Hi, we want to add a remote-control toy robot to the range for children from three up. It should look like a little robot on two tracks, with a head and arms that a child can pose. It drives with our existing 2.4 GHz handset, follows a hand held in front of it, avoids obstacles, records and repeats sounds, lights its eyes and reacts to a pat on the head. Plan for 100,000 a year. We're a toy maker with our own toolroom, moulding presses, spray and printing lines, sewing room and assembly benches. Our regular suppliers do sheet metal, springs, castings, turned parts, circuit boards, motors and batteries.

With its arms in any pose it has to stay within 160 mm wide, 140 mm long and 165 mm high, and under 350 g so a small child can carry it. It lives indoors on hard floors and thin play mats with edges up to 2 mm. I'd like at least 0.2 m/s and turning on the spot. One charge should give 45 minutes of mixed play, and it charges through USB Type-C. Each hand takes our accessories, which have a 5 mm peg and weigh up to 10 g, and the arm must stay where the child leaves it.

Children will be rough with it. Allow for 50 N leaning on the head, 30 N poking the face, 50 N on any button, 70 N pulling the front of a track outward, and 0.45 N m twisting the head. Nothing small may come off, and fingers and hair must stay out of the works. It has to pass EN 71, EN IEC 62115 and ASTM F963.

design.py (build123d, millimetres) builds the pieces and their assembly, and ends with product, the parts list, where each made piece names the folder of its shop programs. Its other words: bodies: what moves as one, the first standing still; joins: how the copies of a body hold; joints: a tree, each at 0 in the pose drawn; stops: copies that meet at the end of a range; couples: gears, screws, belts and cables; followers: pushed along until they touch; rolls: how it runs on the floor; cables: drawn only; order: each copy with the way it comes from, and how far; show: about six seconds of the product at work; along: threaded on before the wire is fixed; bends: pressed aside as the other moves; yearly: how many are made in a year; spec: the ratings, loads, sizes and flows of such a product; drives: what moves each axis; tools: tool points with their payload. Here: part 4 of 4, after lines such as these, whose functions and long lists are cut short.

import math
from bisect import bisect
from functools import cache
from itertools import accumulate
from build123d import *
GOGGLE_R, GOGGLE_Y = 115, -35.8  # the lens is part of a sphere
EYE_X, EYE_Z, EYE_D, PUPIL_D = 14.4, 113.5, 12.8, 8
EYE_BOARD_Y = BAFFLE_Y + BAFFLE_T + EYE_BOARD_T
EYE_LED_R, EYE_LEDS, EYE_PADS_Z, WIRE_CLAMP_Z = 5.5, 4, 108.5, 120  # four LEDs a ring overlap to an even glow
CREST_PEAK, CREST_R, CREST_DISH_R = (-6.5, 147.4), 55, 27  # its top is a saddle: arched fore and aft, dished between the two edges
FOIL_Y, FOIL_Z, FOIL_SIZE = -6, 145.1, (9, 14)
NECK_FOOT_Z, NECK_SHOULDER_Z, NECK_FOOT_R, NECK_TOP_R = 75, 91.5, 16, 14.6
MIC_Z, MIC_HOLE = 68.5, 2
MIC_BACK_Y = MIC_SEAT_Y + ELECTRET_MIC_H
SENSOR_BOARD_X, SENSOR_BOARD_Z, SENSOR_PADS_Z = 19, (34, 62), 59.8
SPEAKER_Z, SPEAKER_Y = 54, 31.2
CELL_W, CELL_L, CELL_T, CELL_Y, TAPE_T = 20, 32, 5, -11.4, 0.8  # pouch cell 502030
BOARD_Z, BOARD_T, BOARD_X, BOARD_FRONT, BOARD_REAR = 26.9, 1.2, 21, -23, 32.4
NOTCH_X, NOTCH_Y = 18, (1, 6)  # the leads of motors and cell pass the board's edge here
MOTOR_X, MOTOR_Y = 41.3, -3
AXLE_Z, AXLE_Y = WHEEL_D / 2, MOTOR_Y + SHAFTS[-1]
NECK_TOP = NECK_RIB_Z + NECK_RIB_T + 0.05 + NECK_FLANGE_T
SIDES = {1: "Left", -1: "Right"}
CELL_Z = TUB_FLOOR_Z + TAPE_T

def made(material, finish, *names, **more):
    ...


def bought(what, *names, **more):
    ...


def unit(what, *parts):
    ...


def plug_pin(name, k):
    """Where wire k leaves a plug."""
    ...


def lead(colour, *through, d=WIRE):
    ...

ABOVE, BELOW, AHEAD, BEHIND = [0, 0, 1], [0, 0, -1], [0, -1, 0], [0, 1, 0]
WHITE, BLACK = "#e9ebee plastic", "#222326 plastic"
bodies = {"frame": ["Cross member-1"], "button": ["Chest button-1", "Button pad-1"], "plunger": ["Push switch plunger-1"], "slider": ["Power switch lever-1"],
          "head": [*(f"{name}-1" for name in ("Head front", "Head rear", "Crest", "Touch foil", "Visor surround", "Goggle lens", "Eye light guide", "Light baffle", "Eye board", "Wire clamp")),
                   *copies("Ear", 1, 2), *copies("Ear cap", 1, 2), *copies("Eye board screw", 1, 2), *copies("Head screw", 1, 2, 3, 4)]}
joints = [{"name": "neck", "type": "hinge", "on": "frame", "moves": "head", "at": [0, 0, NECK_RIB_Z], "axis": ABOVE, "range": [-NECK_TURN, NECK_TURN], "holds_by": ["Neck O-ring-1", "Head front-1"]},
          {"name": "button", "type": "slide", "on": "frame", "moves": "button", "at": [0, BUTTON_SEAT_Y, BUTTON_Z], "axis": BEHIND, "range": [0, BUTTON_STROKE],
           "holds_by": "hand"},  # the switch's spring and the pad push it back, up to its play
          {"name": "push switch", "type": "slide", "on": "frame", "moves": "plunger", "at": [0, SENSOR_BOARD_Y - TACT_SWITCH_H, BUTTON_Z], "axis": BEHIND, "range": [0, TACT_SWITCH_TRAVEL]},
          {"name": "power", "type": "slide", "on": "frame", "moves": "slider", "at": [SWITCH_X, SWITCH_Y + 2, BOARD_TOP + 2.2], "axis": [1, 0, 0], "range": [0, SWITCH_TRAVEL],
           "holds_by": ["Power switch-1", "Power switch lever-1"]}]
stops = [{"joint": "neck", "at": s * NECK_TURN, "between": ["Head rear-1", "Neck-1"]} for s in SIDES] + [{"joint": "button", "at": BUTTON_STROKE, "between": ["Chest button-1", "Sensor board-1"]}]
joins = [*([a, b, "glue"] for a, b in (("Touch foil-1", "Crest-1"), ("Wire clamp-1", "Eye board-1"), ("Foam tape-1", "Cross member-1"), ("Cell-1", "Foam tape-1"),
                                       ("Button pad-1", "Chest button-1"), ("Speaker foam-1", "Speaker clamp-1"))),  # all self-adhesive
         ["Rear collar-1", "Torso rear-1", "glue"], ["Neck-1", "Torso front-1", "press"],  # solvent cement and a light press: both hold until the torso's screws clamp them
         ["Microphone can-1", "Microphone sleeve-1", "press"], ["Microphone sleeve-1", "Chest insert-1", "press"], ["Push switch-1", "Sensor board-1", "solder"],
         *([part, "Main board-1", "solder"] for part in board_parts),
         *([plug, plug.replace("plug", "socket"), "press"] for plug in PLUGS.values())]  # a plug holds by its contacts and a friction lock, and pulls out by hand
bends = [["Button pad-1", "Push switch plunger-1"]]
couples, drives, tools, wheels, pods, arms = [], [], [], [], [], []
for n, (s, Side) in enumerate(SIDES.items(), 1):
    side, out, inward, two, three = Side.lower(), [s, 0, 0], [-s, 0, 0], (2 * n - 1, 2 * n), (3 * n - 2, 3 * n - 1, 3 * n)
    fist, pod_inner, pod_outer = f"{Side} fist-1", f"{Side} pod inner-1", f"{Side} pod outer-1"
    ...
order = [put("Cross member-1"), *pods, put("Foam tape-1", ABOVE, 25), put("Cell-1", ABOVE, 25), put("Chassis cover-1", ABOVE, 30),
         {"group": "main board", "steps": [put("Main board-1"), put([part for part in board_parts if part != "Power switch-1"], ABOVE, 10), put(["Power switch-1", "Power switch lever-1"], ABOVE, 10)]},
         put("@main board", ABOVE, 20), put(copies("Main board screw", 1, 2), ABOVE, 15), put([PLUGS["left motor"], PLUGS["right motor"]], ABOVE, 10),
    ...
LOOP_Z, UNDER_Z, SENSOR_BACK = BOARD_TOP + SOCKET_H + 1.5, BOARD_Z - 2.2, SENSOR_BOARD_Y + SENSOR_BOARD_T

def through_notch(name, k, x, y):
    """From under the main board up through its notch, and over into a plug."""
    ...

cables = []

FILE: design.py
for k, colour in enumerate(("red", "black")):
    for s, Side in SIDES.items():
        front = k == (s < 0)
        y, lane = MOTOR_Y + (-6.6 if front else 6.6), NOTCH_Y[0] + (0.9 if front else 2)
        rise = [([s * 13.8, y, AXLE_Z + 1], ABOVE), ([s * 13.8, y, AXLE_Z + 4], ABOVE)] + [([s * 13.8, y + 5, UNDER_Z], BEHIND)] * front
        points = rise + [([s * (NOTCH_X - 0.8), lane, UNDER_Z], [s, 0, 0])] + through_notch(f"{Side.lower()} motor", k, s * (BOARD_X - 0.5), lane)
        cables.append(lead(colour, *(("frame", *point) for point in points)))
    x, end, lane = 3 - 6 * k, CELL_Y + CELL_L, NOTCH_Y[1] - 2 + 1.1 * k
    points = [([x, end, CELL_Z + CELL_T / 2], BEHIND), ([x, end + 2.8, CELL_Z + CELL_T / 2 + 2.9], ABOVE), ([x, end - 4, 20 + k], AHEAD), ([NOTCH_X - 2, lane, UNDER_Z], [1, 0, 0])]
    cables.append(lead(colour, *(("frame", *point) for point in points + through_notch("cell", k, NOTCH_X + 1.2, lane))))
    y = 12 + 2 * k
    points = [(plug_pin("speaker", k), ABOVE), ([-17, y, 54], ABOVE), ([0, y, 66], [1, 0, 0]), ([17, y, 54], BELOW), ([8, y, 43 + k], [-1, 0, 0]), ([2.7 * k - 1.35, SPEAKER_Y - 3.9, SPEAKER_Z - 8.9], BEHIND)]
    cables.append(lead(colour, *(("frame", *point) for point in points)))
    cables.append(lead(colour, ("frame", [2.2 * k - 1.1, MIC_BACK_Y + 0.2, MIC_Z], BEHIND), ("frame", [5.5 + 2 * k, -15, 64.5], [1, 0, -0.7]), ("frame", [12 + 2 * k, SENSOR_BACK, SENSOR_PADS_Z], AHEAD)))
cables += [lead("grey", ("frame", plug_pin("chest", k), ABOVE), ("frame", [2 * k - 6.5, -17.5, 54], ABOVE), ("frame", [2 * k - 6, SENSOR_BACK, SENSOR_PADS_Z], AHEAD)) for k in range(7)]
for k, colour in enumerate(("red", "black", "yellow")):
    x, y = 2 * k - 1, EYE_BOARD_Y + 1
    to_pad = [([x, -10, 130], AHEAD), ([x, y, WIRE_CLAMP_Z + 2.5], BELOW), ([x, y, WIRE_CLAMP_Z - 2], BELOW), ([x, y + 2, EYE_PADS_Z + 3], BELOW), ([x, EYE_BOARD_Y, EYE_PADS_Z], AHEAD)]
    to_foil = [([x, y, WIRE_CLAMP_Z - 2.5], ABOVE), ([x, y, WIRE_CLAMP_Z + 2.5], ABOVE), ([x, FOIL_Y, FOIL_Z - 0.1], ABOVE)]
    cables.append(lead(colour, ("frame", plug_pin("head", k), ABOVE), ("frame", [x + 4, -4, 48], BEHIND), ("frame", [x + 2, 10, 60], ABOVE), ("frame", [x, 0, NECK_FOOT_Z + 3], ABOVE),
                       ("head", [x, 0, NECK_TOP + 4], ABOVE), *(("head", *point) for point in (to_pad if k < 2 else to_foil))))

product = {
    "name": "Remote-control toy robot",
    "yearly": 100000,
    "pieces": {
        **made("ABS", WHITE, "Head front", "Head rear", "Torso front", "Torso rear", "Left pod inner", "Left pod outer", "Right pod inner", "Right pod outer"),
        **made("ABS", BLACK, "Cross member", "Chassis cover", "Chest insert", "Rear collar", "Neck", "Crest", "Ear", "Visor surround", "Sensor shroud", "Speaker clamp", "Upper arm", "Shoulder cap", "Forearm inner", "Forearm outer",
               "Left fist", "Right fist", "Top panel", "Left sole", "Right sole", "Gearbox case", "Gearbox cover"),
        **made("ABS", "#b9bcc0 paint", "Chest button", "Ear cap"),
        **made("ABS", "#8c949a plastic", "Light baffle"),
        **made("PC", "#8c949a plastic", "Goggle lens"),  # smoked
        **made("PC", "#6fdcff plastic", "Eye light guide"),  # translucent cyan
        **made("PC", "#141518 plastic", "Sensor lens"),  # passes infrared
        **made("acetal (POM)", "white plastic", "First gear", "Output gear"),
        **made("acetal (POM)", "white plastic", "Detent leaf", flexible=True),
        **made("acetal (POM)", BLACK, "Wheel", "Front idler", "Rear idler"),
        **made("PA6", "#e6dfc8 plastic", "Pinion", "Second gear", "Detent wheel"),
        **made("TPE", "black rubber", "Tyre"),
        **made("cold-heading steel C10C", "steel", "Drive axle"),
        **made("FR4", "green", "Main board", "Sensor board", "Eye board"),
        **bought("TAPPING 2x6", "Sensor board screw", "Chest screw", "Clamp screw", "Head screw", "Leaf screw", "Pod screw", "Gearbox screw"),
        **bought("TAPPING 2x8", "Main board screw", "Eye board screw", "Lug screw"),
        **bought("TAPPING 2x10", "Forearm screw"),
        **bought("TAPPING 2x12", "Front lug screw"),
        **bought("TAPPING 2.6x10", "Torso screw", "Shoulder screw"),
        **bought("ISO2338 2x10", "Gear pin"),
        **bought("ISO2338 2x16", "Idler pin"),
        **bought("ORING 25x1.5", "Neck O-ring"),
        **bought("ORING 4.5x1", "Elbow O-ring"),
        **bought("ORING 4x1", "Wrist O-ring"),
        **bought("FOOT 3x2", "Button pad"),
        **unit("small brushed DC motor 130, 6 V, 12500 rpm", ("Motor", "steel", "zinc steel", 16.6), ("Motor shaft", "steel", "steel", 0.3)),
        **bought("rechargeable lithium pouch cell 502030, 3.7 V, 220 mAh, 10 C, with protection board and a thermistor on it, two leads", "Cell", material="cell in aluminium foil", finish="aluminium", grams=5.8),
        **bought("double-sided foam tape 16 x 24 x 0.8", "Foam tape", material="foam", finish="white", grams=0.05),
        **bought("self-adhesive foam pad 9 x 9 x 1.5", "Speaker foam", material="foam", finish="black", grams=0.02),
        **bought("silicone sleeve 7.4 x 2.7 for a 6 mm microphone capsule", "Microphone sleeve", material="silicone", finish="black rubber", grams=0.05),
        **bought("self-adhesive wire clamp 9 x 4", "Wire clamp", material="PA6", finish="white plastic", grams=0.07),
        **bought("self-adhesive copper foil 9 x 14", "Touch foil", material="copper", finish="copper", grams=0.1),
        **unit("small loudspeaker 28 x 5, 8 ohm, 0.5 W", ("Speaker basket", "zinc steel", "zinc steel", 5.2), ("Speaker gasket", "grey board", "grey", 0.08),
               ("Speaker terminals", "epoxy board with solder pads", "green", 0.03)),
        **bought("small loudspeaker 28 x 5, 8 ohm, 0.5 W", "Speaker cone", material="paper or polyester film", finish="black", grams=0.16, flexible=True),
        **unit("electret microphone capsule 6 x 2.7, solder pads, -42 dB", ("Microphone can", "aluminium", "aluminium", 0.16), ("Microphone cloth", "polyester cloth", "black", 0.001),
               ("Microphone board", "glass epoxy board", "green", 0.084), ("Microphone terminals", "tinned copper", "tin", 0.004)),
        **unit("tactile switch 6 x 6 x 4.3, surface mount, 1.6 N", ("Push switch", "pa6", "black plastic", 0.25), ("Push switch plunger", "pom", "grey plastic", 0.025)),
        **unit("right-angle slide switch OS102011MA1Q, SPDT, 12 V 0.1 A", ("Power switch", "zinc steel", "zinc steel", 0.37), ("Power switch lever", "pom", "black plastic", 0.04)),
        **bought("USB Type-C receptacle, 6 pins, 5 V 3 A", "USB socket", material="tinned steel", finish="steel", grams=0.6),
        **{f"{word}-pin {part}": {"bought": f"PH series {part}, {pins} pins, 2 mm pitch, 2 A", "material": "PA6", "finish": "white plastic", "grams": 0.06 * pins}
           for word, pins in (("Two", 2), ("Three", 3), ("Seven", 7)) for part in ("socket", "plug")},
    },
    "bodies": bodies, "joins": joins, "joints": joints, "stops": stops, "couples": couples, "bends": bends, "drives": drives, "tools": tools,
    "followers": [{"joint": "push switch", "between": ["Push switch plunger-1", "Button pad-1"], "toward": -1}],
    "rolls": {"along": AHEAD, "wheels": wheels},
    "cables": cables,
    "order": order,
    "show": [{"light": True, "seconds": 0.4},
             {"move": {"roll": 90}, "seconds": 1.3},
             {"move": {"neck": -90, "right shoulder": 30, "left elbow": 25}, "seconds": 1},
             {"move": {"left shoulder": 120, "left elbow": -40, "left wrist": 90, "right elbow": -25, "right wrist": -90}, "seconds": 1.2},
             {"move": {"left shoulder": 0, "left elbow": 0, "left wrist": 0, "right shoulder": 0, "right elbow": 0, "right wrist": 0}, "seconds": 1.1},
             {"move": {"neck": 0, "roll": 0}, "seconds": 1.3}],
    "spec": {"size": [142, None, 145], "grams": 240, "volts": 3.7, "watts": 1.07, "run_hours": 0.75,
             # A child's abuse: twisting the head against its stop, leaning on it, poking the visor, pressing the button and pulling a pod's nose outward.
             "loads": [{"joint": "neck", "newton_metres": 0.45}, {"on": "Crest-1", "newtons": 50, "way": BELOW, "at": [0, *CREST_PEAK]},
                       {"on": "Goggle lens-1", "newtons": 30, "way": BEHIND, "at": [0, GOGGLE_Y, EYE_Z]}, {"joint": "button", "newtons": 50},
                       {"on": "Left pod outer-1", "newtons": 70, "way": [1, 0, 0], "at": [60, -41, 18]}]},
}
